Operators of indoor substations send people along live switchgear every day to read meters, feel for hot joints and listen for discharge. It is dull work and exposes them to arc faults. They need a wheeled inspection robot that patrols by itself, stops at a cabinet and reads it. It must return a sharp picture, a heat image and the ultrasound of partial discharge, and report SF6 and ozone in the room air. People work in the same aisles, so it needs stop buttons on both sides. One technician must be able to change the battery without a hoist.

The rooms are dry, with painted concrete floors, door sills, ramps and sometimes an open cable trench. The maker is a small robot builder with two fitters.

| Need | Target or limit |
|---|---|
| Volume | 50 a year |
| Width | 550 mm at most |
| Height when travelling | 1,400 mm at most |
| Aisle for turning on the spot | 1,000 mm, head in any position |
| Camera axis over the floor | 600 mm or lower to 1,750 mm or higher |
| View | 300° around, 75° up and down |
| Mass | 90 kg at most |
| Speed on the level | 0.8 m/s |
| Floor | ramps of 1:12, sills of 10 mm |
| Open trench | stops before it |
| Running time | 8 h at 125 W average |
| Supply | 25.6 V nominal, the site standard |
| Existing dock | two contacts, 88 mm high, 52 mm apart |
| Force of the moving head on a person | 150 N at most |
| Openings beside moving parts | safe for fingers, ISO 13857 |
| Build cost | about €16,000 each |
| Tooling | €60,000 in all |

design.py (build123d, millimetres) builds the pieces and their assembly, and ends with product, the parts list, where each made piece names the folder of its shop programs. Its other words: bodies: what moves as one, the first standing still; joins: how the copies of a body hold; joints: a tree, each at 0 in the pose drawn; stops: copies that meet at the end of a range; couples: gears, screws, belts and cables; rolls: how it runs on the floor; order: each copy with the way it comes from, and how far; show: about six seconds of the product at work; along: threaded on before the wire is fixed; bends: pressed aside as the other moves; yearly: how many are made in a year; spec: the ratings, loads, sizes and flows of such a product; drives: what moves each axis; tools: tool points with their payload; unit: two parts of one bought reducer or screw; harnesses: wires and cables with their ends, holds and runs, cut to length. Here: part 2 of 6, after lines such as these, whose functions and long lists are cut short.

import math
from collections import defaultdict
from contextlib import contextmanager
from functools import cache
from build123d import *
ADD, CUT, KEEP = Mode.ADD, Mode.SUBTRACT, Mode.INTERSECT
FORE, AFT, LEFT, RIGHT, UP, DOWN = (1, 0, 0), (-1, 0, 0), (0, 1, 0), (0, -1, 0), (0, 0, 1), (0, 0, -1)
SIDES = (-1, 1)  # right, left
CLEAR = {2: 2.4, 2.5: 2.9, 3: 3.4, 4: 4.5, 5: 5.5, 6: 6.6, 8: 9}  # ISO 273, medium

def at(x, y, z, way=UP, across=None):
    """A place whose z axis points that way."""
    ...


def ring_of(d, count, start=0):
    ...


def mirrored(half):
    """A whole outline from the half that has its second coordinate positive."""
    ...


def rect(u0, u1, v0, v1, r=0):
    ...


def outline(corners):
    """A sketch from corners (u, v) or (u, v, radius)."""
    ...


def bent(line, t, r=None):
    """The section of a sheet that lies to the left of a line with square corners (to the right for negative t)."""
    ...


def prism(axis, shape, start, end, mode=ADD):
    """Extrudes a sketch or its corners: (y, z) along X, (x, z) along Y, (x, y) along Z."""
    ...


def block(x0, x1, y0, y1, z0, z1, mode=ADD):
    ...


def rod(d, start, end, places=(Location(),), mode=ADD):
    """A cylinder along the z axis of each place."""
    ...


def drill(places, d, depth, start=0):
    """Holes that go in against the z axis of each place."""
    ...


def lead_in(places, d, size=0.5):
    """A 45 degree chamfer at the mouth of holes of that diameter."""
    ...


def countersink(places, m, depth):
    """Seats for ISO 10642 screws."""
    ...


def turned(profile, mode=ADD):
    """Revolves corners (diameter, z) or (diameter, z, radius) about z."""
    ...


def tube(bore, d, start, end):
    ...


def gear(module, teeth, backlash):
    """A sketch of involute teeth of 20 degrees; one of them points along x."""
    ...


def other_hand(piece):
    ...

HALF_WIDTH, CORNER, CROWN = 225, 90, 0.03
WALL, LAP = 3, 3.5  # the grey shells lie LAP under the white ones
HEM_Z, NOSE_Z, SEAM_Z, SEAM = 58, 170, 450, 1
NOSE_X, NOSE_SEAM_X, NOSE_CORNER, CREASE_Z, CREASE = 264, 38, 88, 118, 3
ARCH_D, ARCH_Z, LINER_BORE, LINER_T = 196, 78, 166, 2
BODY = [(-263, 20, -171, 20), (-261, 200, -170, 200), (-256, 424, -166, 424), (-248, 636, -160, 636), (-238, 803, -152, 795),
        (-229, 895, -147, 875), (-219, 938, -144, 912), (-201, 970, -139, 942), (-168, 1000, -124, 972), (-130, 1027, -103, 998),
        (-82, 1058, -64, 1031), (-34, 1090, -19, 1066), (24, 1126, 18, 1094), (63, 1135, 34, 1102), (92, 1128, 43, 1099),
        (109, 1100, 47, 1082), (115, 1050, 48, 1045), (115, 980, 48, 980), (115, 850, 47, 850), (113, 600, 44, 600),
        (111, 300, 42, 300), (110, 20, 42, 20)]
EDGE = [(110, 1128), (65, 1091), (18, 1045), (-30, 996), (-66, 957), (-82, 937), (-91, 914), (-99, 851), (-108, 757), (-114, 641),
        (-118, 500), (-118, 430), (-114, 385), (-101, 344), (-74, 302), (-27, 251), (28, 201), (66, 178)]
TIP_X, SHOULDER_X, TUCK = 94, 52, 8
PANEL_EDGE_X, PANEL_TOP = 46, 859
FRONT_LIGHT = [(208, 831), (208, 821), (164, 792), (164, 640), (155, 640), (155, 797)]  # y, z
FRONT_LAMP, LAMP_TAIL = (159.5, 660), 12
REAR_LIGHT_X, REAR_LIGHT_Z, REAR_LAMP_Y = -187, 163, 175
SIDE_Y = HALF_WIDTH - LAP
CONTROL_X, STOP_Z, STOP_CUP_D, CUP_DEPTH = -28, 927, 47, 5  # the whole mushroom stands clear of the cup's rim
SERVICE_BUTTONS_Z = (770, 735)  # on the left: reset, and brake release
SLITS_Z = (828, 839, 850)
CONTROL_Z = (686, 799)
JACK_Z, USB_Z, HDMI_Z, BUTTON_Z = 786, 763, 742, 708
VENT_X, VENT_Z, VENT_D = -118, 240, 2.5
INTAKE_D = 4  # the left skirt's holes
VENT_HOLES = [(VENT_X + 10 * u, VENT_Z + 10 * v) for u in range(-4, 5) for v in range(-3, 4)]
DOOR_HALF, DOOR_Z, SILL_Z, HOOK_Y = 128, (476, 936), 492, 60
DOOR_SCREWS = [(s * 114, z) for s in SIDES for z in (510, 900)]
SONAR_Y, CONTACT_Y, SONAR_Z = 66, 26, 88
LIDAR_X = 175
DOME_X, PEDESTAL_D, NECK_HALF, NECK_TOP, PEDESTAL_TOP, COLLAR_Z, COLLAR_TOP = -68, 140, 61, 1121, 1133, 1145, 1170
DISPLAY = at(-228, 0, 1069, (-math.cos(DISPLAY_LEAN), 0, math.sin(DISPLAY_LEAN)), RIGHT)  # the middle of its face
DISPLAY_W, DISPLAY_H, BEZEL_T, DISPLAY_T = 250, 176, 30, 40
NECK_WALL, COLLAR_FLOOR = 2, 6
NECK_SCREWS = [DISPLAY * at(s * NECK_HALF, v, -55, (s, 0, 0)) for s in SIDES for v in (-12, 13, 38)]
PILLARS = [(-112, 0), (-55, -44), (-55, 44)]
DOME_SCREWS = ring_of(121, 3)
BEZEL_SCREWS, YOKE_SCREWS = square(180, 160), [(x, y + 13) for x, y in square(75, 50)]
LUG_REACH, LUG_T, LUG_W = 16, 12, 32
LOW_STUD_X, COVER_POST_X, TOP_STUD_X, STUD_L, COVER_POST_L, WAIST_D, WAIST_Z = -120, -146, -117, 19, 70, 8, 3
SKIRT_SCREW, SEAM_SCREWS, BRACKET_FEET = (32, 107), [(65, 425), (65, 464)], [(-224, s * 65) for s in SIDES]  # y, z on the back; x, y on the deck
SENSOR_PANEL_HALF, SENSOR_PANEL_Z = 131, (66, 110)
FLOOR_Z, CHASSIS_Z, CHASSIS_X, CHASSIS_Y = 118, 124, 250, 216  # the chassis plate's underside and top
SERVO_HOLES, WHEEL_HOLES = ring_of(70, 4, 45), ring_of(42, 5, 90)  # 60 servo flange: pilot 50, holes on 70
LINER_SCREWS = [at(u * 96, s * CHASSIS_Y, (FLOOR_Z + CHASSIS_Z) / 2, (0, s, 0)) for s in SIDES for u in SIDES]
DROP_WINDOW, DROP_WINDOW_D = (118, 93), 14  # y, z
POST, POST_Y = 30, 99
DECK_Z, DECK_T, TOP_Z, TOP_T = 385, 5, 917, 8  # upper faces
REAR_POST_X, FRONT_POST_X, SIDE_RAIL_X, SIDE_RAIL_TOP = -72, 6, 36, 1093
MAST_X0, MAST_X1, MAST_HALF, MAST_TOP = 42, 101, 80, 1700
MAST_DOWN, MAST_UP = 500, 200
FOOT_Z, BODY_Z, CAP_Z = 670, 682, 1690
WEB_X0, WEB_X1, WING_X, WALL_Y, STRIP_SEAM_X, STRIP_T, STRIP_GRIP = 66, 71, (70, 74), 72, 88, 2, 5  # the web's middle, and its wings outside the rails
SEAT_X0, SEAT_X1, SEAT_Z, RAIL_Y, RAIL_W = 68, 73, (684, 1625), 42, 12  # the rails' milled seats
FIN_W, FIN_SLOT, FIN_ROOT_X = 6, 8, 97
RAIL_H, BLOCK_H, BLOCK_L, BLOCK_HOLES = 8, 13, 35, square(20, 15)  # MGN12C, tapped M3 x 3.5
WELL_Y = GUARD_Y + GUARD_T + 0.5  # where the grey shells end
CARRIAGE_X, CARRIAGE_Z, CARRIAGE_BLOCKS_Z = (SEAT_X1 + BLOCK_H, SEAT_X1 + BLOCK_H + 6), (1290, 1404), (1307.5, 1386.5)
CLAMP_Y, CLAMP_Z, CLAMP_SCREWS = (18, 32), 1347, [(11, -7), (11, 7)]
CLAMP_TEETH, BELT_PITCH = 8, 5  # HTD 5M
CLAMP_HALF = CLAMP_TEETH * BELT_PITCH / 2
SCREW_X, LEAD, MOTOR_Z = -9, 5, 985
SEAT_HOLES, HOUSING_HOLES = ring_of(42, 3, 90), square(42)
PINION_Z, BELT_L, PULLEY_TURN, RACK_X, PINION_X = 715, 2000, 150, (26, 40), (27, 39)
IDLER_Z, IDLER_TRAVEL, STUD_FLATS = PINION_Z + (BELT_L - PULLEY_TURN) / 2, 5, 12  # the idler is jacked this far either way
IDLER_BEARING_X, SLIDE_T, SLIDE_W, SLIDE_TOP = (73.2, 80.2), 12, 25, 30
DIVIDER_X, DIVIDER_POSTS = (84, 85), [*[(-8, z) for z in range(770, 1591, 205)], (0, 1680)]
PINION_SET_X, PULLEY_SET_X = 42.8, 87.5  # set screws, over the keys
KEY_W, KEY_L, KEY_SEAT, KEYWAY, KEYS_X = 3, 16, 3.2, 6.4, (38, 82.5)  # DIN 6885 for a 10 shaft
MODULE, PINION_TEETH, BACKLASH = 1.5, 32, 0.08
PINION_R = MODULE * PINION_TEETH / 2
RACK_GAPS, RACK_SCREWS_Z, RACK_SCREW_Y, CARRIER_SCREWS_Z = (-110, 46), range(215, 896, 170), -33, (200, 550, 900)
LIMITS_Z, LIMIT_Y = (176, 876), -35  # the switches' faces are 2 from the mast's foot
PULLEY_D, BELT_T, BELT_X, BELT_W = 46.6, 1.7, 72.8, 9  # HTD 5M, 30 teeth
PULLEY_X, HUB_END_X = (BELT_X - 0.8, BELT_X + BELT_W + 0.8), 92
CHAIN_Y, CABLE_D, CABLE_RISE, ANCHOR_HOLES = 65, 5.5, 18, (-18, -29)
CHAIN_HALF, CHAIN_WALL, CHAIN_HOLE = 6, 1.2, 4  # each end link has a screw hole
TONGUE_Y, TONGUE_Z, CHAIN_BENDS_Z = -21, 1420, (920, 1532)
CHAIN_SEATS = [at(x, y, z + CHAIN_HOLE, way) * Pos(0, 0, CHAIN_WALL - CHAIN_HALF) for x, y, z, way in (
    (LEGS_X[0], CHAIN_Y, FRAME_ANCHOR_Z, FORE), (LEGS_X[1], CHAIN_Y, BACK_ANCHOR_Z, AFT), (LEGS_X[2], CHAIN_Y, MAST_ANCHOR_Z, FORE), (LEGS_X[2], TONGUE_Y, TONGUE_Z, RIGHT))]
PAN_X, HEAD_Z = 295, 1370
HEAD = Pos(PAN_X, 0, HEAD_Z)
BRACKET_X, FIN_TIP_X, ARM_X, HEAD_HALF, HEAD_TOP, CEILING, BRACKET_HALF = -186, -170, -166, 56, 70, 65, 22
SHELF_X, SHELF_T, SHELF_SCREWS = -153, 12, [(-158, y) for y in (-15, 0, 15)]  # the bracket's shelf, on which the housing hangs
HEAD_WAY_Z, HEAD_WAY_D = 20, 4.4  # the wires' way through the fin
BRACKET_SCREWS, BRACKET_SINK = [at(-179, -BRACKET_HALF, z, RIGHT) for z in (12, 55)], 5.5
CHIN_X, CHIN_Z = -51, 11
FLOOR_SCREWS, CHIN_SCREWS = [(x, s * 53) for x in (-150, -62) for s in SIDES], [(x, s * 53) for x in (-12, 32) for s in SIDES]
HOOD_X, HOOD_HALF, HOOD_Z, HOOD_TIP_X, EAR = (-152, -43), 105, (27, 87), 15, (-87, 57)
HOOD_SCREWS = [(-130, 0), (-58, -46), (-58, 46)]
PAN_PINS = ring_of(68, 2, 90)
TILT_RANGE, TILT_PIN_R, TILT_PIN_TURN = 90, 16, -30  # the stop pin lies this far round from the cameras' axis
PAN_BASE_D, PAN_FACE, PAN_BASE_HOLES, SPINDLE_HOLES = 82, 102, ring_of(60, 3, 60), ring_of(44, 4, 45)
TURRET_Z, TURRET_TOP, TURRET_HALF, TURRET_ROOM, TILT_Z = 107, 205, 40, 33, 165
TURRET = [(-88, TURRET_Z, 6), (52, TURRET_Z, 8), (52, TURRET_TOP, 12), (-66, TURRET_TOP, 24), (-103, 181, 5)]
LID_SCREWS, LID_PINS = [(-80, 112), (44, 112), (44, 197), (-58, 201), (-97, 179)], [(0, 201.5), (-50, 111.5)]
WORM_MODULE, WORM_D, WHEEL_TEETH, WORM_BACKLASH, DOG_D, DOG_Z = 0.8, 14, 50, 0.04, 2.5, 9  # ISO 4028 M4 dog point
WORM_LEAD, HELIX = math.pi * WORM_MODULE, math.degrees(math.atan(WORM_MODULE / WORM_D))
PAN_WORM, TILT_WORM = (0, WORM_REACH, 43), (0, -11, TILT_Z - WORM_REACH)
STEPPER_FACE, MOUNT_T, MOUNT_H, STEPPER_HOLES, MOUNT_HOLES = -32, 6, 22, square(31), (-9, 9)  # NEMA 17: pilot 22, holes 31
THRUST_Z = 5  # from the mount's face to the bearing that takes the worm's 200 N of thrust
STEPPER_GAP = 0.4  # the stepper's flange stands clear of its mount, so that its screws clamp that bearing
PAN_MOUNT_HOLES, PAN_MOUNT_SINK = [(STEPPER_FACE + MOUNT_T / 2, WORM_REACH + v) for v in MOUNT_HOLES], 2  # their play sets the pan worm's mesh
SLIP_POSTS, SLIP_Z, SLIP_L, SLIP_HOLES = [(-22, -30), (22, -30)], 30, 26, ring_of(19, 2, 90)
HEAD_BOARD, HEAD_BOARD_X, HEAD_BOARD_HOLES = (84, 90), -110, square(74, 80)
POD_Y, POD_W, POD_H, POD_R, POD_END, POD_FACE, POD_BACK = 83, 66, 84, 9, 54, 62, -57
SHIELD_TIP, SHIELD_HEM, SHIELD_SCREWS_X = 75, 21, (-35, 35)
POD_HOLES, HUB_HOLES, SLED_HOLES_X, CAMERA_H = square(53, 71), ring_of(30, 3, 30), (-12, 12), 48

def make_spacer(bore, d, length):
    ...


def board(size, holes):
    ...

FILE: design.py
def make_bearing_seat():
    with BuildPart() as part:
        turned([(27, 0), (50, 0), (50, 5), (33, 5), (33, 18.5), (32, 19), (20, 19), (20, 16), (26, 16), (26, 0.5)])
        drill([Pos(u, v, 5) for u, v in SEAT_HOLES], CLEAR[4], 5)
    return part.part


def key_slot(z, mode):
    """A round-ended key, or its seat, along the transfer shaft."""
    with BuildSketch() as sketch:
        with Locations((0, z)):
            SlotOverall(KEY_L, KEY_W, 90)
    prism("X", sketch.sketch, KEY_SEAT, KEY_SEAT + KEY_W, mode)


def make_transfer_shaft():
    with BuildPart() as part:  # z is the robot's x
        turned([(0, 26), (9, 26), (9.99, 26.5), (9.99, WEB_X0), (14, WEB_X0), (14, PULLEY_X[0]), (9.99, PULLEY_X[0]), (9.99, HUB_END_X - 0.5), (9, HUB_END_X), (0, HUB_END_X)])
        for z in KEYS_X:
            key_slot(z, CUT)
    return part.part


def pinion_hub():
    turned([(10, PINION_X[1]), (26, PINION_X[1]), (26, 46.5), (15, 46.5), (15, 50), (11, 50), (10, 49.5)])
    rod(10, PINION_X[0], PINION_X[1], mode=CUT)


def make_pinion():
    with BuildPart() as part:
        prism("Z", gear(MODULE, PINION_TEETH, BACKLASH), *PINION_X)
        pinion_hub()
        block(0, KEYWAY, -KEY_W / 2, KEY_W / 2, 0, 100, CUT)
        drill([at(13, 0, PINION_SET_X, FORE)], 4, 10)
    return part.part


def make_rack():
    step, slope = math.pi * MODULE, math.tan(math.radians(20))
    wide = lambda y: step / 4 + BACKLASH / 2 + y * slope
    z0, z1 = (RACK_GAPS[0] - 0.5) * step, (RACK_GAPS[1] + 0.5) * step
    teeth = [(y, k * step + s * wide(y)) for k in range(RACK_GAPS[0], RACK_GAPS[1] + 1) for s, y in ((-1, MODULE), (-1, -1.25 * MODULE), (1, -1.25 * MODULE), (1, MODULE))]
    with BuildPart() as part:  # origin on the pitch line, at the pinion
        prism("X", [(MODULE - 15, z0), (MODULE, z0), *teeth, (MODULE, z1), (MODULE - 15, z1)], *RACK_X)
        drill([at(RACK_X[0], RACK_SCREW_Y + PINION_R, z - PINION_Z, AFT) for z in RACK_SCREWS_Z], 4, 14)
    return part.part


def make_rack_carrier():
    x, y = RACK_X[0] - 3, POST / 2 - POST_Y
    with BuildPart() as part:  # its flange ends 1.5 short of the pinion's tips
        prism("Z", bent([(x, -PINION_R - MODULE - 1.5), (x, y), (47, y)], 3), 155, 935)
        drill([at(SIDE_RAIL_X, y + 3, z, LEFT) for z in CARRIER_SCREWS_Z], CLEAR[5], 3)
        for z in RACK_SCREWS_Z:  # slots to set the mesh
            prism("X", rect(RACK_SCREW_Y - 3, RACK_SCREW_Y + 3, z - 2.3, z + 2.3, 2.2), x, x + 3, CUT)
        drill([at(x, LIMIT_Y - 6, z + s * 7, AFT) for z in LIMITS_Z for s in SIDES], 3, 3)
    return part.part


def make_idler_stud():
    tail, head = WEB_X0 + 0.5, IDLER_BEARING_X[1]
    with BuildPart() as part:  # z is the robot's x; its flats slide in the web's slot
        turned([(6, tail), (14, tail), (14.99, tail + 0.5), (14.99, head), (18, head), (18, PULLEY_X[1]), (6, PULLEY_X[1])])
        for s in SIDES:
            block(s * STUD_FLATS / 2, s * 9, -9, 9, tail, WEB_X1 + 0.5, CUT)
    return part.part


def make_idler_spacer():
    with BuildPart() as part:  # z is the robot's x
        turned([(15.1, WEB_X1), (23, WEB_X1), (23, WEB_X1 + 1.5), (18.5, WEB_X1 + 1.5), (18.5, IDLER_BEARING_X[0]), (15.1, IDLER_BEARING_X[0])])
    return part.part


def make_idler_slide():
    with BuildPart() as part:  # hangs on the jack screw, and carries the screw that locks the idler's stud
        block(-SLIDE_T / 2, SLIDE_T / 2, -SLIDE_W / 2, SLIDE_W / 2, -12, SLIDE_TOP)
        drill([at(SLIDE_T / 2, 0, 0, FORE)], CLEAR[6], SLIDE_T)
        drill([Pos(0, 0, SLIDE_TOP)], 5, 23)
    return part.part


def make_chain_divider():
    half, step = RAIL_Y - 15, CLAMP_Z + MAST_UP + 30
    with BuildPart() as part:  # with the mast's face it makes the chain's trough, and keeps the chain off belt and idler
        prism("X", [(-half, PINION_Z + 35, 3), (CLAMP_Y[0] - 1.5, PINION_Z + 35, 3), (CLAMP_Y[0] - 1.5, step, 5), (half, step + 25, 5), (half, CAP_Z - 1, 3), (-half, CAP_Z - 1, 3)], *DIVIDER_X)
        drill([at(DIVIDER_X[1], y, z, FORE) for y, z in DIVIDER_POSTS], 7.1, 1)
    return part.part


def make_screw_housing():
    h = MOTOR_Z - TOP_Z
    with BuildPart() as part:
        prism("Z", rect(-30, 30, -30, 30, 3), 0, h)
        for d, start, end in ((28, 0, 16), (24, 16, 22), (38, 22, h), (50, h - 3.5, h)):  # bearing seat H7, lip, room for the coupling, pilot H7
            rod(d, start, end, mode=CUT)
        lead_in([at(0, 0, 0, DOWN)], 28)
        lead_in([at(0, 0, h)], 50)
        drill([Pos(u, v, h) for u, v in SERVO_HOLES] + [at(u, v, 0, DOWN) for u, v in HOUSING_HOLES], 5, 14)
        drill([at(-30, 0, z, AFT) for z in (32, 54)], 10, 14)  # for the coupling's screws
    return part.part


def make_top_buffer():
    with BuildPart() as part:
        turned(tube(19, 40, 0, 6))
    return part.part


def make_carriage():
    (back, face), (low, high) = CARRIAGE_X, CARRIAGE_Z
    tip, top, lug, way, tongue = PAN_X + FIN_TIP_X, HEAD_Z + CEILING, TONGUE_Y + CHAIN_HALF, HEAD_Z + HEAD_WAY_Z, TONGUE_Y - 3
    with BuildPart() as part:  # the chain's end link is screwed to the lug, the cable is tied to the tongue, and its cores turn in the notch into the fin
        prism("X", [(-55.5, low, 2), (55.5, low, 2), (55.5, high, 2), (20, high, 3.5), (20, top, 2), (lug + 7, top), (lug, TONGUE_Z + 8), (lug, TONGUE_Z), (lug + 4, TONGUE_Z - 4, 3.5),
                    (lug + 4, way + 7, 3), (5, way + 7, 3.5), (5, way - 7, 3.5), (tongue, way - 7, 3.5), (tongue, TONGUE_Z - 4), (tongue - 5, TONGUE_Z - 4),
                    (tongue - 5, high, 3.5), (-55.5, high, 2)], back, FIN_ROOT_X)
        prism("X", [(-60, low), (60, low), (60, top), (10, top), (10, HEAD_Z - 5), (lug, HEAD_Z - 5), (lug, top), (-60, top)], face, FIN_ROOT_X, CUT)
        block(FIN_ROOT_X, tip, -FIN_W / 2, FIN_W / 2, HEAD_Z, top)
        block(back, back + 2, -60, tongue, high, TONGUE_Z, CUT)  # room for the tie
        prism("X", rect(*CLAMP_Y, CLAMP_Z - CLAMP_HALF, CLAMP_Z + CLAMP_HALF, 3.5), back, face, CUT)
        drill(CHAIN_SEATS[3:], 2.5, 10)
        drill([at(tip, 0, way, FORE)], HEAD_WAY_D, tip - FIN_ROOT_X)
        drill([HEAD * p for p in BRACKET_SCREWS], CLEAR[5], 2 * BRACKET_HALF)
        drill([at(face, s * RAIL_Y + u, z + v, FORE) for s in SIDES for z in CARRIAGE_BLOCKS_Z for u, v in BLOCK_HOLES], CLEAR[3], 6)
        drill([at(face, y, CLAMP_Z + z, FORE) for y, z in CLAMP_SCREWS], 3, 6)
    return part.part


def make_belt_clamp():
    face, y, (y0, y1), end = CARRIAGE_X[1], PULLEY_D / 2, CLAMP_Y, CLAMP_HALF - 0.1
    with BuildPart() as part:
        prism("X", rect(y0 + 0.1, y1 - 0.1, -end, end, 3.5), BELT_X + 2, face)
        prism("X", mirrored([(y0 - 12, 12, 3.5), (y0, end, 3.5), (y1 - 0.1, end, 3.5)]), face, face + 3)
        block(BELT_X, BELT_X + BELT_W, y, y + BELT_T, -CLAMP_HALF, CLAMP_HALF, CUT)
        drill([at(BELT_X, y - 0.6, (k + 0.5) * BELT_PITCH - CLAMP_HALF, AFT) for k in range(CLAMP_TEETH)], 3.1, BELT_W)  # pockets for HTD 5M teeth
        drill([at(face + 3, u, v, FORE) for u, v in CLAMP_SCREWS], CLEAR[3], 3)
    return part.part


def make_chain_anchor():
    step = CABLE_RISE - CHAIN_HALF
    with BuildPart() as part:  # the chain's end link is screwed to the step; the cable is tied down through the cross hole
        prism("Z", [(-6, -34), (6, -34), (6, -14), (3, -11, 4.5), (3, 2 * CHAIN_HOLE), (-3, 2 * CHAIN_HOLE), (-3, -11, 4.5), (-6, -14)], 0, CABLE_RISE - 3)
        for start, end in ((-34, -14), (0, 2 * CHAIN_HOLE)):
            block(-6, 6, start, end, step, CABLE_RISE, CUT)
        drill([at(0, v, 0, DOWN) for v in ANCHOR_HOLES], 4, 10)
        drill([Pos(0, CHAIN_HOLE, step)], 2.5, step)
        drill([at(6, -7, 9, FORE)], 5.5, 12)
    return part.part


# ---------------------------------------------------------------- head
def make_head_bracket():
    half = BRACKET_HALF
    with BuildPart() as part:  # a slit saddle: it goes on the fin up to its floor, and two screws draw it shut
        block(BRACKET_X, ARM_X, -half, half, 0, CEILING)
        block(ARM_X, SHELF_X, -half, half, CEILING - SHELF_T, CEILING)
        block(BRACKET_X, FIN_TIP_X, -FIN_W / 2 - 0.02, FIN_W / 2 + 0.02, 0, CEILING, CUT)
        drill([Pos(x, y, CEILING) for x, y in SHELF_SCREWS], 4, SHELF_T)
        drill([at(ARM_X, 0, HEAD_WAY_Z, FORE)], 5.5, ARM_X - FIN_TIP_X)
        for d, depth in ((5, 2 * half), (CLEAR[5], half), (10, BRACKET_SINK)):
            drill(BRACKET_SCREWS, d, depth)
    return part.part


CHIN_LINE = [(CHIN_X, 2), (-28, CHIN_Z, 12), (55, CHIN_Z)]


def make_head_housing():
    top = lambda spots: [Pos(x, y, HEAD_TOP) for x, y in spots]
    t = HEAD_TOP - CEILING
    with BuildPart() as part:
        prism("Y", [(ARM_X, 2), *CHIN_LINE, (55, 15, 3), (48, 35, 20), (47, HEAD_TOP, 4), (ARM_X, HEAD_TOP, 3)], -HEAD_HALF, HEAD_HALF)
        prism("Z", rect(ARM_X + 6, 42, -50, 50, 8), 0, CEILING, CUT)
        drill(top([(0, 0)]), 33, t)
        drill(top(PAN_BASE_HOLES), CLEAR[4], t)
        drill(top(SLIP_POSTS + HOOD_SCREWS + [(HEAD_BOARD_X + u, v) for u, v in HEAD_BOARD_HOLES]), 3, t)
        for d, depth in ((CLEAR[3], t), (6.5, PAN_MOUNT_SINK)):
            drill(top(PAN_MOUNT_HOLES), d, depth)
        countersink(top(SHELF_SCREWS), 4, t)
        drill(top(PAN_PINS), 3.03, t)
        prism("X", rect(-BRACKET_HALF - 4, BRACKET_HALF + 4, CEILING - SHELF_T - 1, CEILING, 3.2), ARM_X, ARM_X + 6, CUT)
        prism("X", rect(-15, 15, HEAD_WAY_Z - 6, HEAD_WAY_Z + 6, 3.2), ARM_X, ARM_X + 6, CUT)  # passes the head cable's plug
        drill([at(EAR[0], s * HEAD_HALF, 40, (0, s, 0)) for s in SIDES], 12, 6)  # cable ways
        drill([at(0, -HEAD_HALF, PAN_WORM[2] + DOG_Z, RIGHT)], 6, 6)  # for the pan wheel's screw, under the hood
        drill([at(x, y, 2, DOWN) for x, y in FLOOR_SCREWS] + [at(x, y, CHIN_Z, DOWN) for x, y in CHIN_SCREWS], 2.5, 9)
    return part.part


def make_head_floor():
    with BuildPart() as part:
        prism("Z", rect(ARM_X, CHIN_X, -HEAD_HALF, HEAD_HALF, 1), 0, 2)
        drill([Pos(x, y, 2) for x, y in FLOOR_SCREWS], CLEAR[2.5], 2)
    return part.part


def make_chin_cover():
    with BuildPart() as part:
        prism("Y", [(CHIN_X + 0.5, -2), (CHIN_X + 0.5, 1.9), (-27.2, CHIN_Z, 12), (52, CHIN_Z), (45, -2, 3)], -HEAD_HALF - 1, HEAD_HALF + 1)
        prism("Z", rect(-44, 40, -48, 48, 8), 1, CHIN_Z, CUT)
        drill([Pos(x, y, CHIN_Z) for x, y in CHIN_SCREWS], CLEAR[2.5], 13)
    return part.part


def hood_body(inset):
    (x0, x1), (z0, z1) = HOOD_X, HOOD_Z
    with BuildPart() as part:
        prism("Z", mirrored([(x0 + inset, HOOD_HALF - inset, 6 - inset), (x1 - inset / 2, HOOD_HALF - inset, 6 - inset),
                             (HOOD_TIP_X - inset, HEAD_HALF + 4 - inset / 2)]), z0 + inset, z1 - inset)
        prism("Y", [(x1, z1 - inset), (HOOD_TIP_X, HEAD_TOP - inset), (HOOD_TIP_X, z1)], -HOOD_HALF, HOOD_HALF, CUT)
        block(x1 - inset, 60, -HEAD_HALF - 0.3 - inset, HEAD_HALF + 0.3 + inset, z0, z1, CUT)
    return part.part


def make_sensor_hood():
    with BuildPart() as part:
        add(hood_body(0))
        add(hood_body(1.6), mode=CUT)
        seats = [Pos(x, y, HOOD_Z[1]) for x, y in HOOD_SCREWS]
        rod(10, HEAD_TOP - HOOD_Z[1], 0, seats)
        block(-200, 60, -HEAD_HALF - 0.3, HEAD_HALF + 0.3, 0, HEAD_TOP, CUT)
        countersink(seats, 3, 20)
        drill([at(EAR[0], s * HOOD_HALF, EAR[1], (0, s, 0)) for s in SIDES], 38.3, 3)
    return part.part


def make_pan_base():
    z = HEAD_TOP
    with BuildPart() as part:
        turned([(38, z), (PAN_BASE_D, z), (PAN_BASE_D, PAN_FACE, 2), (41, PAN_FACE), (40, PAN_FACE - 0.5), (40, z + 25), (33, z + 25), (33, z + 22), (37, z + 22), (37, z + 0.5)])
        drill([at(x, y, z, DOWN) for x, y in PAN_BASE_HOLES], 4, 11)
        drill([at(x, y, z, DOWN) for x, y in PAN_PINS], 2.98, 8)
    return part.part


def make_pan_spacer():
    return make_spacer(33, 36.9, 8)


def make_pan_spindle():
    z = TURRET_Z
    with BuildPart() as part:
        turned([(14, 34), (24, 34), (24.99, 34.5), (24.99, 92), (27, 92), (28, 93), (28, z - 4), (56, z - 4), (56, z), (19.96, z), (19.96, z + 2.5), (19, z + 3), (14, z + 3)])
        countersink([at(x, y, z - 4, DOWN) for x, y in SPINDLE_HOLES], 3, 4)
        drill([at(0, -12.5, PAN_WORM[2] + DOG_Z, RIGHT)], DOG_D, 3)
    return part.part


def worm_wheel(hub):
    """Fifty helical teeth, 8 wide about z = 0, and a hub whose screw pins it to the shaft."""
    # hobbed straight through, without a throat
    module = WORM_MODULE / math.cos(math.radians(HELIX))
    twist = math.degrees(8 * math.tan(math.radians(HELIX)) / (module * WHEEL_TEETH / 2))
    with BuildPart() as part:
        add(Solid.extrude_linear_with_rotation(Pos(0, 0, -4) * Rot(0, 0, -twist / 2) * gear(module, WHEEL_TEETH, WORM_BACKLASH), (0, 0, -4), (0, 0, 8), twist))
        turned(hub)
        rod(hub[0][0], -4, 4, mode=CUT)
        drill([at(-20, 0, DOG_Z, AFT)], 4, 20)
    return part.part


PAN_WHEEL_HUB = [(25, 4), (36, 4), (36, 19), (28.5, 19), (28.5, 27), (25.6, 27), (25, 26.7)]
TILT_WHEEL_HUB = [(15, 4), (26, 4), (26, 14), (16, 14), (15, 13.5)]


def make_pan_wheel():
    return worm_wheel(PAN_WHEEL_HUB)


def make_tilt_wheel():
    return worm_wheel(TILT_WHEEL_HUB)


WORM_BLANK = [(5.6, -29.5), (9.4, -29.5), (9.97, -29.2), (9.97, -28.1), (9.6, -28.1), (9.6, -27), (9.97, -27), (9.97, -21), (12.5, -21), (12.5, -20.5),  # groove for DIN 471 10
              (14, -20), (14, -13), (11.6, -13), (11.6, -8), (15.6, -8), (15.6, 8), (5, 8), (5, -29.2)]
WORM_TIP = WORM_LEAD / 2 - 2.5 * WORM_MODULE * math.tan(math.radians(20))  # the groove's width at its root


def make_worm():
    root, start = WORM_D / 2 - 1.25 * WORM_MODULE, -4 * WORM_LEAD
    section = Plane.XZ * outline(mirrored([(root, WORM_TIP / 2), (root + 2, WORM_TIP / 2 + 2 * math.tan(math.radians(20)))]))
    groove = sweep(section, Helix(WORM_LEAD, WORM_LEAD, root), is_frenet=True)
    with BuildPart() as part:
        turned(WORM_BLANK)
        for k in range(8):
            add(Pos(0, 0, start + k * WORM_LEAD) * groove, mode=CUT)
        drill([at(-7, 0, -17, AFT)], 3, 7)
    return part.part


def make_stepper_mount():
    with BuildPart() as part:  # its foot looks along x
        prism("Z", [(-21, -21, 3), (MOUNT_H, -21), (MOUNT_H, 21), (-21, 21, 3)], 0, MOUNT_T)
        rod(27, MOUNT_T, THRUST_Z + 7.5)
        for d, depth in ((22, THRUST_Z + 6), (19, THRUST_Z + 7.5)):  # pilot and bearing seat H7, lip
            rod(d, 0, depth, mode=CUT)
        lead_in([at(0, 0, 0, DOWN)], 22, 0.3)
        drill([Pos(u, v, MOUNT_T) for u, v in STEPPER_HOLES], CLEAR[3], MOUNT_T)
        drill([at(MOUNT_H, v, MOUNT_T / 2, FORE) for v in MOUNT_HOLES], 3, 9)
    return part.part


def make_worm_spacer():
    return make_spacer(19, 21.9, THRUST_Z + STEPPER_GAP - 2)  # the stepper's pilot clamps the bearing's outer ring through it


def tilt_seat(side):
    face = at(0, side * TURRET_HALF, TILT_Z, (0, side, 0))
    drill([face], 24, 5)
    drill([face], 21, TURRET_HALF - TURRET_ROOM)
    lead_in([face], 24, 0.3)


def make_turret():
    floor = TILT_WORM[2] - MOUNT_H
    with BuildPart() as part:
        prism("Y", TURRET, -TURRET_HALF, TURRET_ROOM)
        prism("Y", [(-84, floor, 9.5), (47, floor, 9.5), (47, 198, 20), (-63, 198, 12), (-95, 175, 10)], -TURRET_ROOM, TURRET_ROOM, CUT)
        tilt_seat(-1)
        drill([Pos(0, TILT_WORM[1] - DOG_Z, TURRET_TOP)], 6, 8)  # for the tilt wheel's screw, and then plugged
        drill([at(x, TURRET_ROOM, z, LEFT) for x, z in LID_SCREWS], 3, 8)
        drill([at(x, TURRET_ROOM, z, LEFT) for x, z in LID_PINS], 2.98, 7)
        drill([at(s * 15.5, -TURRET_ROOM, TILT_Z, LEFT) for s in SIDES], 2, 7)
        drill([at(0, 0, TURRET_Z, DOWN)], 20, floor - TURRET_Z)
        drill([at(x, y, TURRET_Z, DOWN) for x, y in SPINDLE_HOLES], 3, floor - TURRET_Z)
        countersink([at(STEPPER_FACE + MOUNT_T / 2, TILT_WORM[1] + v, TURRET_Z, DOWN) for v in MOUNT_HOLES], 3, floor - TURRET_Z)
    return part.part


def make_turret_lid():
    with BuildSketch() as groove:  # its ends stop the tilt, under the pod's hub
        with BuildLine(mode=Mode.PRIVATE):
            arc = CenterArc((0, TILT_Z), TILT_PIN_R, TILT_PIN_TURN - TILT_RANGE, 2 * TILT_RANGE)
        SlotArc(arc, 4)
    with BuildPart() as part:
        prism("Y", TURRET, TURRET_ROOM, TURRET_HALF)
        prism("Y", groove.sketch, TURRET_HALF - 3.5, TURRET_HALF, CUT)
        tilt_seat(1)
        countersink([at(x, TURRET_HALF, z, LEFT) for x, z in LID_SCREWS], 3, 7)
        drill([at(x, TURRET_HALF, z, LEFT) for x, z in LID_PINS], 3.03, 7)
    return part.part


def make_tilt_shaft():
    with BuildPart() as part:  # x points up
        turned([(10, -53), (14, -53), (14.99, -52.5), (14.99, 52.5), (14, 53), (10, 53), (9, 52.5), (9, -52.5)])
        for z in (-45.5, 45.5):
            block(6.8, 8, -5, 5, z - 3.2, z + 3.2, CUT)
        drill([at(7.5, 0, TILT_WORM[1] - DOG_Z, FORE)], DOG_D, 5)
        prism("Y", rect(-3.8, 3.8, -6, 12, 3.7), 0, 8, CUT)  # the cameras' wires go in here
    return part.part


def make_slip_ring_plate():
    with BuildPart() as part:
        prism("Z", [(-28, -36, 4), (28, -36, 4), (28, -22, 4), (18, 17, 8), (-18, 17, 8), (-18, -12, 4), (-28, -22, 4)], 0, 2)
        drill([Pos(0, 0, 2)], 12.8, 2)
        drill([Pos(x, y, 2) for x, y in SLIP_POSTS], CLEAR[3], 2)
        drill([Pos(x, y, 2) for x, y in SLIP_HOLES], CLEAR[2], 2)
    return part.part


def make_rotor_bush():
    with BuildPart() as part:  # takes the slip ring's rotor round with the spindle
        turned(tube(6.5, 13.9, 0, 4))
    return part.part


def make_pod_hub():
    with BuildPart() as part:  # z from the turret's side
        turned([(15.6, 0), (17.6, 0), (17.6, 1), (40, 1), (40, 10), (19.95, 10), (19.95, 12.5), (19, 13), (15, 13), (15, 0.3)])
        countersink([at(u, v, 1, DOWN) for u, v in HUB_HOLES], 3, 9)
        drill([at(0, 20, 5.5, LEFT)], 4, 20)
        drill([Rot(0, 0, -TILT_PIN_TURN) * at(-TILT_PIN_R, 0, 1, DOWN)], 2.98, 9)
    return part.part


def pod_outline():
    return rect(-POD_W / 2, POD_W / 2, -POD_H / 2, POD_H / 2, POD_R)


@cache
def pod_section():
    with BuildSketch() as sketch:
        add(outline(pod_outline()))
        add(outline(mirrored([(-29, 26, 2), (-17, 39, 2), (17, 39, 2), (29, 26, 2)])), mode=CUT)
    return sketch.sketch


def make_pod_tube():
    side = at(0, POD_W / 2, 0, LEFT, AFT)
    with BuildPart() as part:
        prism("X", pod_section(), -POD_END, POD_END)
        drill([at(s * POD_END, y, z, (s, 0, 0)) for s in SIDES for y, z in POD_HOLES], 3, 10)
        drill([side], 20, 4)
        drill([side * Pos(u, v) for u, v in HUB_HOLES] + [Pos(x, 0, POD_H / 2) for x in SHIELD_SCREWS_X], 3, 4)
        countersink([at(x, 0, -POD_H / 2, DOWN) for x in SLED_HOLES_X], 3, 3)
    return part.part


def make_pod_front():
    face = at(POD_FACE, 0, 0, FORE)
    with BuildPart() as part:
        prism("X", pod_outline(), POD_END, POD_FACE)
        fillet(part.edges().group_by(Axis.X)[-1], 1.5)
        drill([face], 36, 8)
        drill([face], 47, 3)
        countersink([face * Pos(u, v) for u, v in POD_HOLES], 3, 8)
    return part.part


def make_pod_back():
    with BuildPart() as part:
        prism("X", pod_outline(), POD_BACK, -POD_END)
        countersink([at(POD_BACK, y, z, AFT) for y, z in POD_HOLES], 3, 3)
    return part.part


def make_sun_shield():
    y, top = POD_W / 2 + 0.6, POD_H / 2
    with BuildPart() as part:
        prism("X", bent([(-y, SHIELD_HEM), (-y, top), (y, top), (y, SHIELD_HEM)], 1.5, 5), POD_BACK, SHIELD_TIP)
        fillet(part.edges().filter_by(Axis.Y).group_by(Axis.Z)[0].group_by(Axis.X)[-1], 8)
        drill([Pos(x, 0, top + 1.5) for x in SHIELD_SCREWS_X], CLEAR[3], 1.5)
    return part.part


def make_camera_sled():
    with BuildPart() as part:
        block(-20, 20, -12.5, 12.5, 3 - POD_H / 2, -CAMERA_H / 2)
        drill([Pos(x, 0, 0) for x in SLED_HOLES_X], CLEAR[3], 50)
    return part.part


def make_head_board():
    return board(HEAD_BOARD, HEAD_BOARD_HOLES)


# ---------------------------------------------------------------- covers
@cache
def skin(inset=0):
    """The left half of the body, lofted from 25 beyond its middle plane out to the flank, inset under the outer face."""
    middle, flank = [Vector(r[0], 0, r[1]) for r in BODY], [Vector(r[2], 0, r[3]) for r in BODY]
    run = [sum((b - a).length for a, b in zip(middle[:k], middle[1:])) for k in range(len(BODY))]
    spine = Edge.make_spline(middle, parameters=run)
    inward = [Vector(LEFT).cross(spine.tangent_at(p)) for p in middle]
    last = math.radians(87)
    start = HALF_WIDTH - CORNER
    stations = [(y, 0) for y in (-25, 10, 45, 80, 110)] + [(start, last * k / 7) for k in range(8)]
    sections = []
    for y, turn in stations:
        rise = math.sin(turn) / math.sin(last)
        points = []
        for m, f, n in zip(middle, flank, inward):
            reach = f - m - n * (CROWN * HALF_WIDTH)
            lean = math.atan(reach.dot(n) * math.tan(turn) / CORNER)
            under = inset * (1 - rise * math.sin(lean)) / math.cos(lean)
            p = m + n * (CROWN * (y + CORNER * rise) + under) + reach * ((1 - math.cos(turn)) / (1 - math.cos(last)))
            points.append(Vector(p.X, y + (CORNER - inset) * rise, m.Z if m.Z < HEM_Z else p.Z))
        sections.append(Wire([Edge.make_spline(points, parameters=run), Edge.make_line(points[-1], points[0])]))
    return Solid.make_loft(sections)

def layer(outer, inner, x0, x1, y0, y1, z0, z1):
    """The skin between two insets, within a box."""
    add(skin(outer))
    block(x0, x1, y0, y1, z0, z1, KEEP)
    add(skin(inner), mode=CUT)


def beside_edge(x, shift=0):
    """A sketch of all between the white shells' edge and the upright at x."""
    points = [(u - shift, v) for u, v in EDGE]
    with BuildSketch() as sketch:
        with BuildLine():
            Spline(*points)
            Polyline(points[-1], (points[-1][0] + 20, 160), (points[-1][0] + 20, 140), (x, 140), (x, 1160), (points[0][0], 1160), points[0])
        make_face()
    return sketch.sketch


def disc(u, v, d):
    with BuildSketch() as sketch:
        with Locations((u, v)):
            Circle(d / 2)
    return sketch.sketch


def trim(cuts):
    for axis, shape, start, end in cuts:
        prism(axis, shape, start, end, CUT)


def on_skin(y, z, inset, way=AFT):
    """The place on the skin's back or front, pointing out of it."""
    hits = skin(inset).find_intersection_points(Axis((0, abs(y), z), way))
    point, normal = max(hits, key=lambda hit: hit[0].dot(Vector(way)))
    out = Vector(normal.X, math.copysign(normal.Y, y), normal.Z)
    return Plane((point.X, y, z), x_dir=Vector(UP).cross(out), z_dir=out).location


def door_screws():
    return [on_skin(y, z, -WALL - 0.2) for y, z in DOOR_SCREWS]


def skirt_screws(side):
    low, high = (on_skin(side * y, z, 0) for y, z in (SKIRT_SCREW, SEAM_SCREWS[0]))
    return [at(*low.position, AFT) * Pos(0, 0, 0.15), high]


def skirt_cuts():
    return [("Y", disc(0, ARCH_Z, ARCH_D), 200, 240), ("Y", beside_edge(200), 200, 240)]


def skirt(vent_d):
    with BuildPart() as part:
        layer(0, WALL, -300, NOSE_SEAM_X, SEAM / 4, 240, HEM_Z, SEAM_Z - SEAM)
        trim(skirt_cuts())
        drill([at(x, HALF_WIDTH, z, LEFT) for x, z in VENT_HOLES], vent_d, WALL)
        drill([at(-270, SONAR_Y, SONAR_Z, AFT)], 21, 25)
        drill([at(-270, CONTACT_Y, SONAR_Z, AFT)], 23, 25)
        drill([at(-270, *DROP_WINDOW, AFT)], DROP_WINDOW_D, 25)
        drill([on_skin(REAR_LAMP_Y, REAR_LIGHT_Z, 0)], 6, 5, -1)
        drill(skirt_screws(1), 6, 5, -1)
    return part.part


def make_skirt_left():
    return skirt(INTAKE_D)


def make_skirt_right():
    return other_hand(skirt(VENT_D))


def back_shell_cuts():
    return [("X", rect(-40, DOOR_HALF - 26, SILL_Z, DOOR_Z[1] - 20, 16), -280, -190),
            ("Z", [(-185, -30), (-8, -30), (-8, 24, 12), (-42, 55, 12), (-185, 55, 12)], 955, 1150),
            ("Z", rect(MAST_X0 - 3, 130, -30, MAST_HALF + 3, 5), 1100, 1150),
            ("Y", beside_edge(200), 100, 240)]


@cache
def make_back_shell_left():
    with BuildPart() as part:
        layer(0, WALL, -300, TIP_X, SEAM / 4, 240, SEAM_Z + SEAM, 1200)
        trim(back_shell_cuts())
        drill(door_screws()[2:], 5, 9)
        drill([on_skin(*SEAM_SCREWS[1], 0)], 6, 5, -1)
    return part.part


def make_back_shell_right():
    return other_hand(make_back_shell_left())


def front_shell_cuts():
    with BuildSketch() as edge:
        add(beside_edge(-300, TUCK))
        add(outline([(-400, 0), (200, 0), (SHOULDER_X, 1000), (SHOULDER_X, 1104), (-400, 1104)]), mode=KEEP)
        fillet(edge.vertices().sort_by_distance((SHOULDER_X, 1086, 0))[0], 8)
    return [("Z", rect(-300, SHOULDER_X, 40, 260), 1094, 1150),
            ("Y", edge.sketch, MAST_HALF, 240),
            ("Y", disc(CONTROL_X, STOP_Z, STOP_CUP_D + 0.4), 200, 240),
            *[("Y", rect(CONTROL_X - 18, CONTROL_X + 18, z - 1.8, z + 1.8, 1.7), 200, 240) for z in SLITS_Z]]


def control_cut():
    return [("Y", rect(CONTROL_X - 14, CONTROL_X + 14, CONTROL_Z[0] + 5, CONTROL_Z[1] - 4, 5), 200, 240)]


@cache
def front_shell():
    with BuildPart() as part:
        layer(LAP, LAP + WALL, -200, 200, WELL_Y, 240, NOSE_Z - 8, 1150)
        trim(front_shell_cuts())
        drill([on_skin(*FRONT_LAMP, LAP, FORE)], 6, 5, -1)
    return part.part


def make_front_shell_left():
    with BuildPart() as part:
        add(front_shell())
        drill([at(CONTROL_X, SIDE_Y, z, LEFT) for z in SERVICE_BUTTONS_Z], 16.5, WALL)
    return part.part


def make_front_shell_right():
    with BuildPart() as part:
        add(front_shell())
        trim(control_cut())
    return other_hand(part.part)


@cache
def make_front_panel_left():
    with BuildPart() as part:
        layer(LAP - 2.2, LAP - 0.2, PANEL_EDGE_X, 200, WELL_Y, 240, NOSE_Z + 23, PANEL_TOP)
        drill([on_skin(*FRONT_LAMP, LAP, FORE)], 6, 1, -4)
    return part.part


def make_front_panel_right():
    return other_hand(make_front_panel_left())


def front_light(outer, inner, margin):
    """A layer over the front panel, within the light's outline by a margin."""
    with BuildSketch() as sketch:
        add(outline([(y, z, 2 * (not margin)) for y, z in FRONT_LIGHT]))
        if margin:
            offset(amount=-margin, kind=Kind.INTERSECTION)
    with BuildPart() as part:
        layer(outer, inner, 50, 130, 140, 215, 620, 840)
        prism("X", sketch.sketch, 40, 140, KEEP)
    return part.part


@cache
def make_front_lens_left():
    with BuildPart() as part:
        add(front_light(LAP - 6.6, LAP - 2.3, 0))
        add(front_light(LAP - 4.1, LAP, 1.8), mode=CUT)  # channel for the LED strip
    return part.part


def make_front_lens_right():
    return other_hand(make_front_lens_left())


def rear_light(outer, inner, half, short):
    """A band round the skirt, short of both ends of the light."""
    with BuildPart() as part:
        layer(outer, inner, -300, REAR_LIGHT_X - short, SEAM / 4 + short, 240, REAR_LIGHT_Z - half, REAR_LIGHT_Z + half)
    return part.part


@cache
def make_rear_lens_left():
    with BuildPart() as part:
        add(rear_light(-4, -0.2, 7, 0))
        add(rear_light(-2.2, WALL, 4.5, 3), mode=CUT)  # channel for the LED strip
    return part.part


def make_rear_lens_right():
    return other_hand(make_rear_lens_left())


def make_door():
    with BuildPart() as part:
        layer(-WALL - 0.2, -0.2, -300, -190, 0, DOOR_HALF, *DOOR_Z)
        mirror(about=Plane.XZ)
        drill([at(-270, y, z, AFT) for y in range(-70, 71, 20) for z in (820, 835, 850)], 6, 50)  # air outlet
        drill(door_screws(), CLEAR[4], 5, -1)
        lead_in([p * Pos(0, 0, 0.5) for p in door_screws()], CLEAR[4], 2.75)
    return part.part


def nose_body(inset=0):
    """Deck and prow. Flanks and deck lean one degree toward the front; below the crease the prow stands back."""
    def plan(front):
        return mirrored([(10, HALF_WIDTH + 0.5 - inset), (front - inset, HALF_WIDTH - 4 - inset, NOSE_CORNER - inset)])

    with BuildPart() as part:
        prism("Z", plan(NOSE_X), CREASE_Z + 4, 260)
        prism("Y", [(0, 20), (300, 20), (300, NOSE_Z - 3 - inset), (72 - 0.3 * inset, NOSE_Z + 1 - inset, 80 + inset), (0, 219 - 1.2 * inset)], -240, 240, KEEP)
        top = [f for f in part.faces() if f.normal_at().Z > 0.5]
        rim = [e for f in top for e in f.edges() if abs(e.center().Y) > 100 or e.center().X > NOSE_X - 10]
        fillet(rim, 8 - inset)
        loft([Plane.XY.offset(CREASE_Z - 4) * outline(plan(NOSE_X - CREASE)), Plane.XY.offset(CREASE_Z + 4) * outline(plan(NOSE_X))], ruled=True)
        prism("Z", plan(NOSE_X - CREASE), 30, CREASE_Z - 4)
    return part.part


def nose_cuts():
    tower = mirrored([(0, 222.2), (56, 222.2, 30), (88, 204, 50), (108, 162, 70), (112, 70, 200), (112, 0)])
    return [("Z", tower, 150, 260),
            ("Z", disc(LIDAR_X, 0, 93), 150, 200),
            *[("Y", disc(0, ARCH_Z, ARCH_D), *span) for span in ((-240, -206), (206, 240))]]


def nose_windows():
    drill([at(270, s * SONAR_Y, SONAR_Z, FORE) for s in SIDES], 20, 25)
    drill([at(270, s * DROP_WINDOW[0], DROP_WINDOW[1], FORE) for s in SIDES], DROP_WINDOW_D, 25)


def make_nose():
    with BuildPart() as part:
        add(nose_body())
        block(NOSE_SEAM_X + SEAM / 2, 300, -240, 240, HEM_Z, 300, KEEP)
        add(nose_body(WALL), mode=CUT)
        trim(nose_cuts())
        nose_windows()
    return part.part


def make_sensor_panel():
    with BuildPart() as part:
        prism("X", rect(-SENSOR_PANEL_HALF, SENSOR_PANEL_HALF, *SENSOR_PANEL_Z, 6), NOSE_X - CREASE, NOSE_X - CREASE + 2)
        nose_windows()
    return part.part


def make_arch_liner():
    with BuildPart() as part:
        prism("Y", disc(0, ARCH_Z, ARCH_D + 28), CHASSIS_Y, CHASSIS_Y + LINER_T)
        prism("Y", disc(0, ARCH_Z, LINER_BORE), CHASSIS_Y, CHASSIS_Y + LINER_T, CUT)
        block(-ARCH_D, ARCH_D, 0, HALF_WIDTH, HEM_Z, 300, KEEP)
        drill(LINER_SCREWS[2:], CLEAR[3], 0, -LINER_T)
    return part.part


def make_cover_lug():
    with BuildPart() as part:
        prism("Z", rect(-LUG_W / 2, LUG_W / 2, -8, LUG_REACH, 1), 0, LUG_T)
        drill([Pos(0, 0, LUG_T)], 5, LUG_T)
    return part.part


def make_cover_fork():
    w, gap = LUG_W / 2, WAIST_D / 2 + 0.2
    with BuildPart() as part:
        prism("Z", [(-w, -12, 3), (w, -12, 1), (w, -gap - 3, 1), (w - 6, -gap, 3), (-gap - 2, -gap, 4), (-gap - 2, gap, 4), (w - 6, gap, 3), (w, gap + 3, 1),
                    (w, LUG_REACH, 1), (-w, LUG_REACH, 1)], -LUG_T / 2, LUG_T / 2)
    return part.part


def cover_post_blank(length):
    """A skirt's fork slides into its waist, and a back shell's lug drops on its pin."""
    top = WAIST_Z + LUG_T + 0.4
    with BuildPart() as part:
        turned([(0, 0), (13, 0), (14, 0.5), (14, WAIST_Z), (WAIST_D, WAIST_Z), (WAIST_D, top), (14, top), (14, length), (4.6, length), (4.6, length + 8), (2.6, length + 10), (0, length + 10)])
    return part.part


def cover_post(length):
    with BuildPart() as part:
        add(cover_post_blank(length))
        drill([at(0, 0, 0, DOWN)], 4, 11)
    return part.part


def make_cover_post():
    return cover_post(COVER_POST_L)


def make_cover_stud():
    return cover_post(STUD_L)


def make_cover_bracket():
    x, y = BRACKET_FEET[1]
    with BuildPart() as part:  # backs the seams where both skirts and both back shells meet
        prism("Y", [(-270, DECK_Z), (x + 10, DECK_Z), (x + 10, DECK_Z + 7), (x - 8, DECK_Z + 7, 2), (x - 16, SILL_Z - 16), (-270, SILL_Z - 16)], y - 14, y + 14)
        block(-270, x - 20, 0, y, SEAM_Z - 12, SEAM_Z + 12)
        add(skin(WALL + 0.2), mode=KEEP)
        drill([on_skin(*spot, 0) for spot in SEAM_SCREWS], 5, 25)
        drill([Pos(x, y, DECK_Z + 7)], 5.5, 7)
        mirror(about=Plane.XZ)
    return part.part


def make_door_hook():
    with BuildPart() as part:  # x goes in from the door, y up from the sill
        prism("Z", [(0, 0), (4, 0, 0.5), (5.5, -8, 0.5), (10, -8, 2), (10, 8, 3), (0, 24)], -LUG_T / 2, LUG_T / 2)
    return part.part


def make_door_boss():
    with BuildPart() as part:
        turned(tube(5, 14, 0, 4))
    return part.part


def neck_body(inset):
    back = [(DISPLAY * Pos(0, v, -DISPLAY_T - 0.3 + 3 * inset)).position for v in (-76 + inset, 72.4 - inset * 2.3)]
    with BuildPart() as part:
        rod(PEDESTAL_D - 2 * inset, 1000, PEDESTAL_TOP - inset, [Pos(DOME_X, 0, 0)])
        prism("Y", [(back[0].X, back[0].Z), (back[1].X, NECK_TOP - inset), (DOME_X, NECK_TOP - inset), (DOME_X, 922 + inset)], inset - NECK_HALF, NECK_HALF - inset)
    return part.part


def make_neck():
    with BuildPart() as part:
        add(neck_body(0))
        add(neck_body(NECK_WALL), mode=CUT)
        block(-300, 100, 0, 100, 900, 1200, KEEP)
        add(skin(-0.6), mode=CUT)
        mirror(about=Plane.XZ)
        drill([Pos(x, y, PEDESTAL_TOP) for x, y in PILLARS], CLEAR[5], 5)
        drill([Pos(DOME_X, 0, PEDESTAL_TOP)], 44, 5)
        drill(NECK_SCREWS, CLEAR[3], 5)
    return part.part


def make_pillar():
    length = PEDESTAL_TOP - NECK_WALL - TOP_Z
    with BuildPart() as part:
        rod(12, 0, length)
        drill([at(0, 0, length), at(0, 0, 0, DOWN)], 5, 18)
    return part.part


def make_beacon_ring():
    with BuildPart() as part:
        turned(tube(70, 146, 0, COLLAR_Z - PEDESTAL_TOP))
        rod(CLEAR[5], 0, 20, [Pos(x - DOME_X, y) for x, y in PILLARS], CUT)
    return part.part


def make_beacon_tongue():
    with BuildPart() as part:
        block(-90, -40, -NECK_HALF, NECK_HALF, 0, 15)
        rod(146.4, 0, 15, mode=CUT)
        block(-44, 0, -70, 70, 0, 15, CUT)
    return part.part


def make_dome_collar():
    h = COLLAR_TOP - COLLAR_Z
    with BuildPart() as part:
        turned([(66, 0), (150, 0, 1.5), (150, h, 4), (66, h)])
        seats = [Pos(x - DOME_X, y, h) for x, y in PILLARS]
        drill(seats, CLEAR[5], h)
        drill(seats, 10, h - COLLAR_FLOOR)
        drill([Pos(x, y, h) for x, y in DOME_SCREWS], 2.7, 14)
    return part.part


def make_display_bezel():
    with BuildPart() as part:
        prism("Z", rect(-DISPLAY_W / 2, DISPLAY_W / 2, -DISPLAY_H / 2, DISPLAY_H / 2, 14), -BEZEL_T, 0)
        fillet(part.edges().group_by(Axis.Z)[-1], 5)
        prism("Z", rect(-116.5, 116.5, -74.5, 74.5, 6), -BEZEL_T, -3, CUT)
        prism("Z", rect(-109, 109, -68, 68, 6), -3, 0, CUT)
        drill([at(x, y, -BEZEL_T, DOWN) for x, y in BEZEL_SCREWS], 2.2, 12)
    return part.part


def make_display_back():
    with BuildPart() as part:
        prism("Z", rect(-119, 119, -85, 85, 12), -DISPLAY_T, -BEZEL_T)
        prism("Z", rect(-24, 24, -62, -32, 6), -DISPLAY_T, -BEZEL_T, CUT)
        drill([at(x, y, -DISPLAY_T, DOWN) for x, y in BEZEL_SCREWS], 3.2, 10)
        drill([at(x, y, -DISPLAY_T, DOWN) for x, y in YOKE_SCREWS], 2.7, 10)
    return part.part


def make_display_yoke():
    w, top = NECK_HALF - NECK_WALL, -DISPLAY_T
    with BuildPart() as part:
        prism("Y", bent([(-w, top - 23), (-w, top), (w, top), (w, top - 23)], -2), -24, 50)
        drill([at(x, y, top) for x, y in YOKE_SCREWS], 4, 2)
        drill([DISPLAY.inverse() * p for p in NECK_SCREWS], 4.2, 5)
    return part.part


def make_stop_cup():
    d = STOP_CUP_D
    with BuildPart() as part:  # the 22.3 hole of IEC 60947-5-1
        turned([(22.3, -CUP_DEPTH - 3), (d - 1, -CUP_DEPTH - 3), (d, -CUP_DEPTH - 2.5), (d, 0), (d + 3, 0), (d + 3, 1), (d + 2, 1.5),
                (d - 4, 1.5), (d - 4, -CUP_DEPTH), (22.3, -CUP_DEPTH)])
    return part.part


def make_control_plate():
    with BuildPart() as part:
        prism("Z", rect(-17.5, 17.5, *CONTROL_Z, 3), 0, 2)
        drill([Pos(0, JACK_Z, 2)], 8.2, 2)
        drill([Pos(0, BUTTON_Z, 2)], 16.2, 2)
        for z, w in ((USB_Z, 7), (HDMI_Z, 8)):  # USB type A, HDMI type A
            prism("Z", rect(-w, w, z - 3.3, z + 3.3, 1), 0, 2, CUT)
        drill([Pos(u, (USB_Z + HDMI_Z) / 2, 2) for u in (-8, 8)], CLEAR[2], 2)
    return part.part


# ---------------------------------------------------------------- standard parts
def hexagon(flats):
    return ring_of(flats / math.cos(math.pi / 6), 6)


def make_screw(kind, m, length):
    key = {2: 1.5, 2.5: 2, 3: 2.5, 4: 3, 5: 4, 6: 5, 8: 6}[m] * {"Cap": 1, "Set": 0.62, "Dog": 0.62}.get(kind, 0.8)
    cap, button, cone = {2: 3.8, 2.5: 4.5, 3: 5.5, 4: 7, 5: 8.5, 6: 10, 8: 13}[m], min(1.9 * m, 10.5), 2.24 * m
    head = {"Cap": [(m, 0), (cap, 0), (cap, 0.9 * m), (0.9 * cap, m)], "Flat": [(m, -0.62 * m), (cone, 0)],
            "Button": [(m, 0), (button, 0), (button, 0.08 * m), (0.9 * button, 0.22 * m), (0.45 * button, 0.55 * m)]}.get(kind, [(m, 0)])
    tip = [(DOG_D - 0.04, -length), (DOG_D - 0.04, m / 2 - length), (m, m / 2 - length)] if kind == "Dog" else [(0.77 * m, -length), (m, 0.12 * m - length)]
    top = head[-1][1]
    with BuildPart() as part:
        turned([(0, -length), *tip, *head, (0, top)])
        prism("Z", hexagon(key), top - 0.45 * m, top, CUT)
    return part.part


def make_tapping_screw(d, length):
    with BuildPart() as part:
        turned([(0, -length), (0.2 * d, -length), (d, 0.8 * d - length), (d, 0), (1.9 * d, 0), (1.9 * d, 0.48 * d), (1.25 * d, 0.83 * d), (0, 0.83 * d)])
        for u, v in ((0.45 * d, 0.1 * d), (0.1 * d, 0.45 * d)):
            block(-u, u, -v, v, 0.4 * d, d, CUT)
    return part.part


def make_nut(m, flats, h):
    with BuildPart() as part:
        prism("Z", hexagon(flats), 0, h)
        rod(m, 0, h, mode=CUT)
    return part.part


def make_ring(bore, d, start, end):
    with BuildPart() as part:
        turned(tube(bore, d, start, end))
    return part.part


def make_stepped(*steps, bore=0):
    """A round bought part from (diameter, start, end) steps."""
    with BuildPart() as part:
        for step in steps:
            rod(*step)
        if bore:
            rod(bore, -1000, 1000, mode=CUT)
    return part.part


def make_bearing(ring, bore, d, width):
    split = bore + 0.32 * (d - bore)
    seat, race, half = (bore, split, width / 5) if ring == "inner" else (d, split + 0.5, width / 5 + 0.02)
    with BuildPart() as part:  # the row of balls is a ridge on the inner ring
        turned([(seat, 0), (race, 0), (race, width / 2 - half), (race + 0.9, width / 2 - half), (race + 0.9, width / 2 + half), (race, width / 2 + half), (race, width), (seat, width)])
    return part.part


def make_clip(groove, d, t, mouth):
    with BuildPart() as part:
        turned(tube(groove, d, 0, t))
        block(0, d, -mouth / 2, mouth / 2, 0, t, CUT)
    return part.part


def make_dowel(d, length):
    with BuildPart() as part:
        rod(d, 0, length)
        chamfer(part.edges().filter_by(GeomType.CIRCLE), d / 10)
    return part.part


def make_key():
    with BuildPart() as part:
        key_slot(0, ADD)
    return part.part


def make_bump_stop():
    with BuildPart() as part:
        turned([(0, -8), (13.4, -8), (16, 0), (0, 0)])
    return part.part


def make_standoff(m, length):
    with BuildPart() as part:
        prism("Z", hexagon({3: 5.5, 4: 7}[m]), 0, length)
        rod(m, -1.5 * m, 0)
        drill([Pos(0, 0, length)], m, min(length - 1, 12))
    return part.part


def make_slot_nut():
    with BuildPart() as part:  # z = 0 is the profile's face, y runs along the slot
        block(-6, 6, -6, 6, -6.2, -2.2)
        block(-3.9, 3.9, -6, 6, -2.2, -0.6)
        rod(5, -7, 0, mode=CUT)
    return part.part
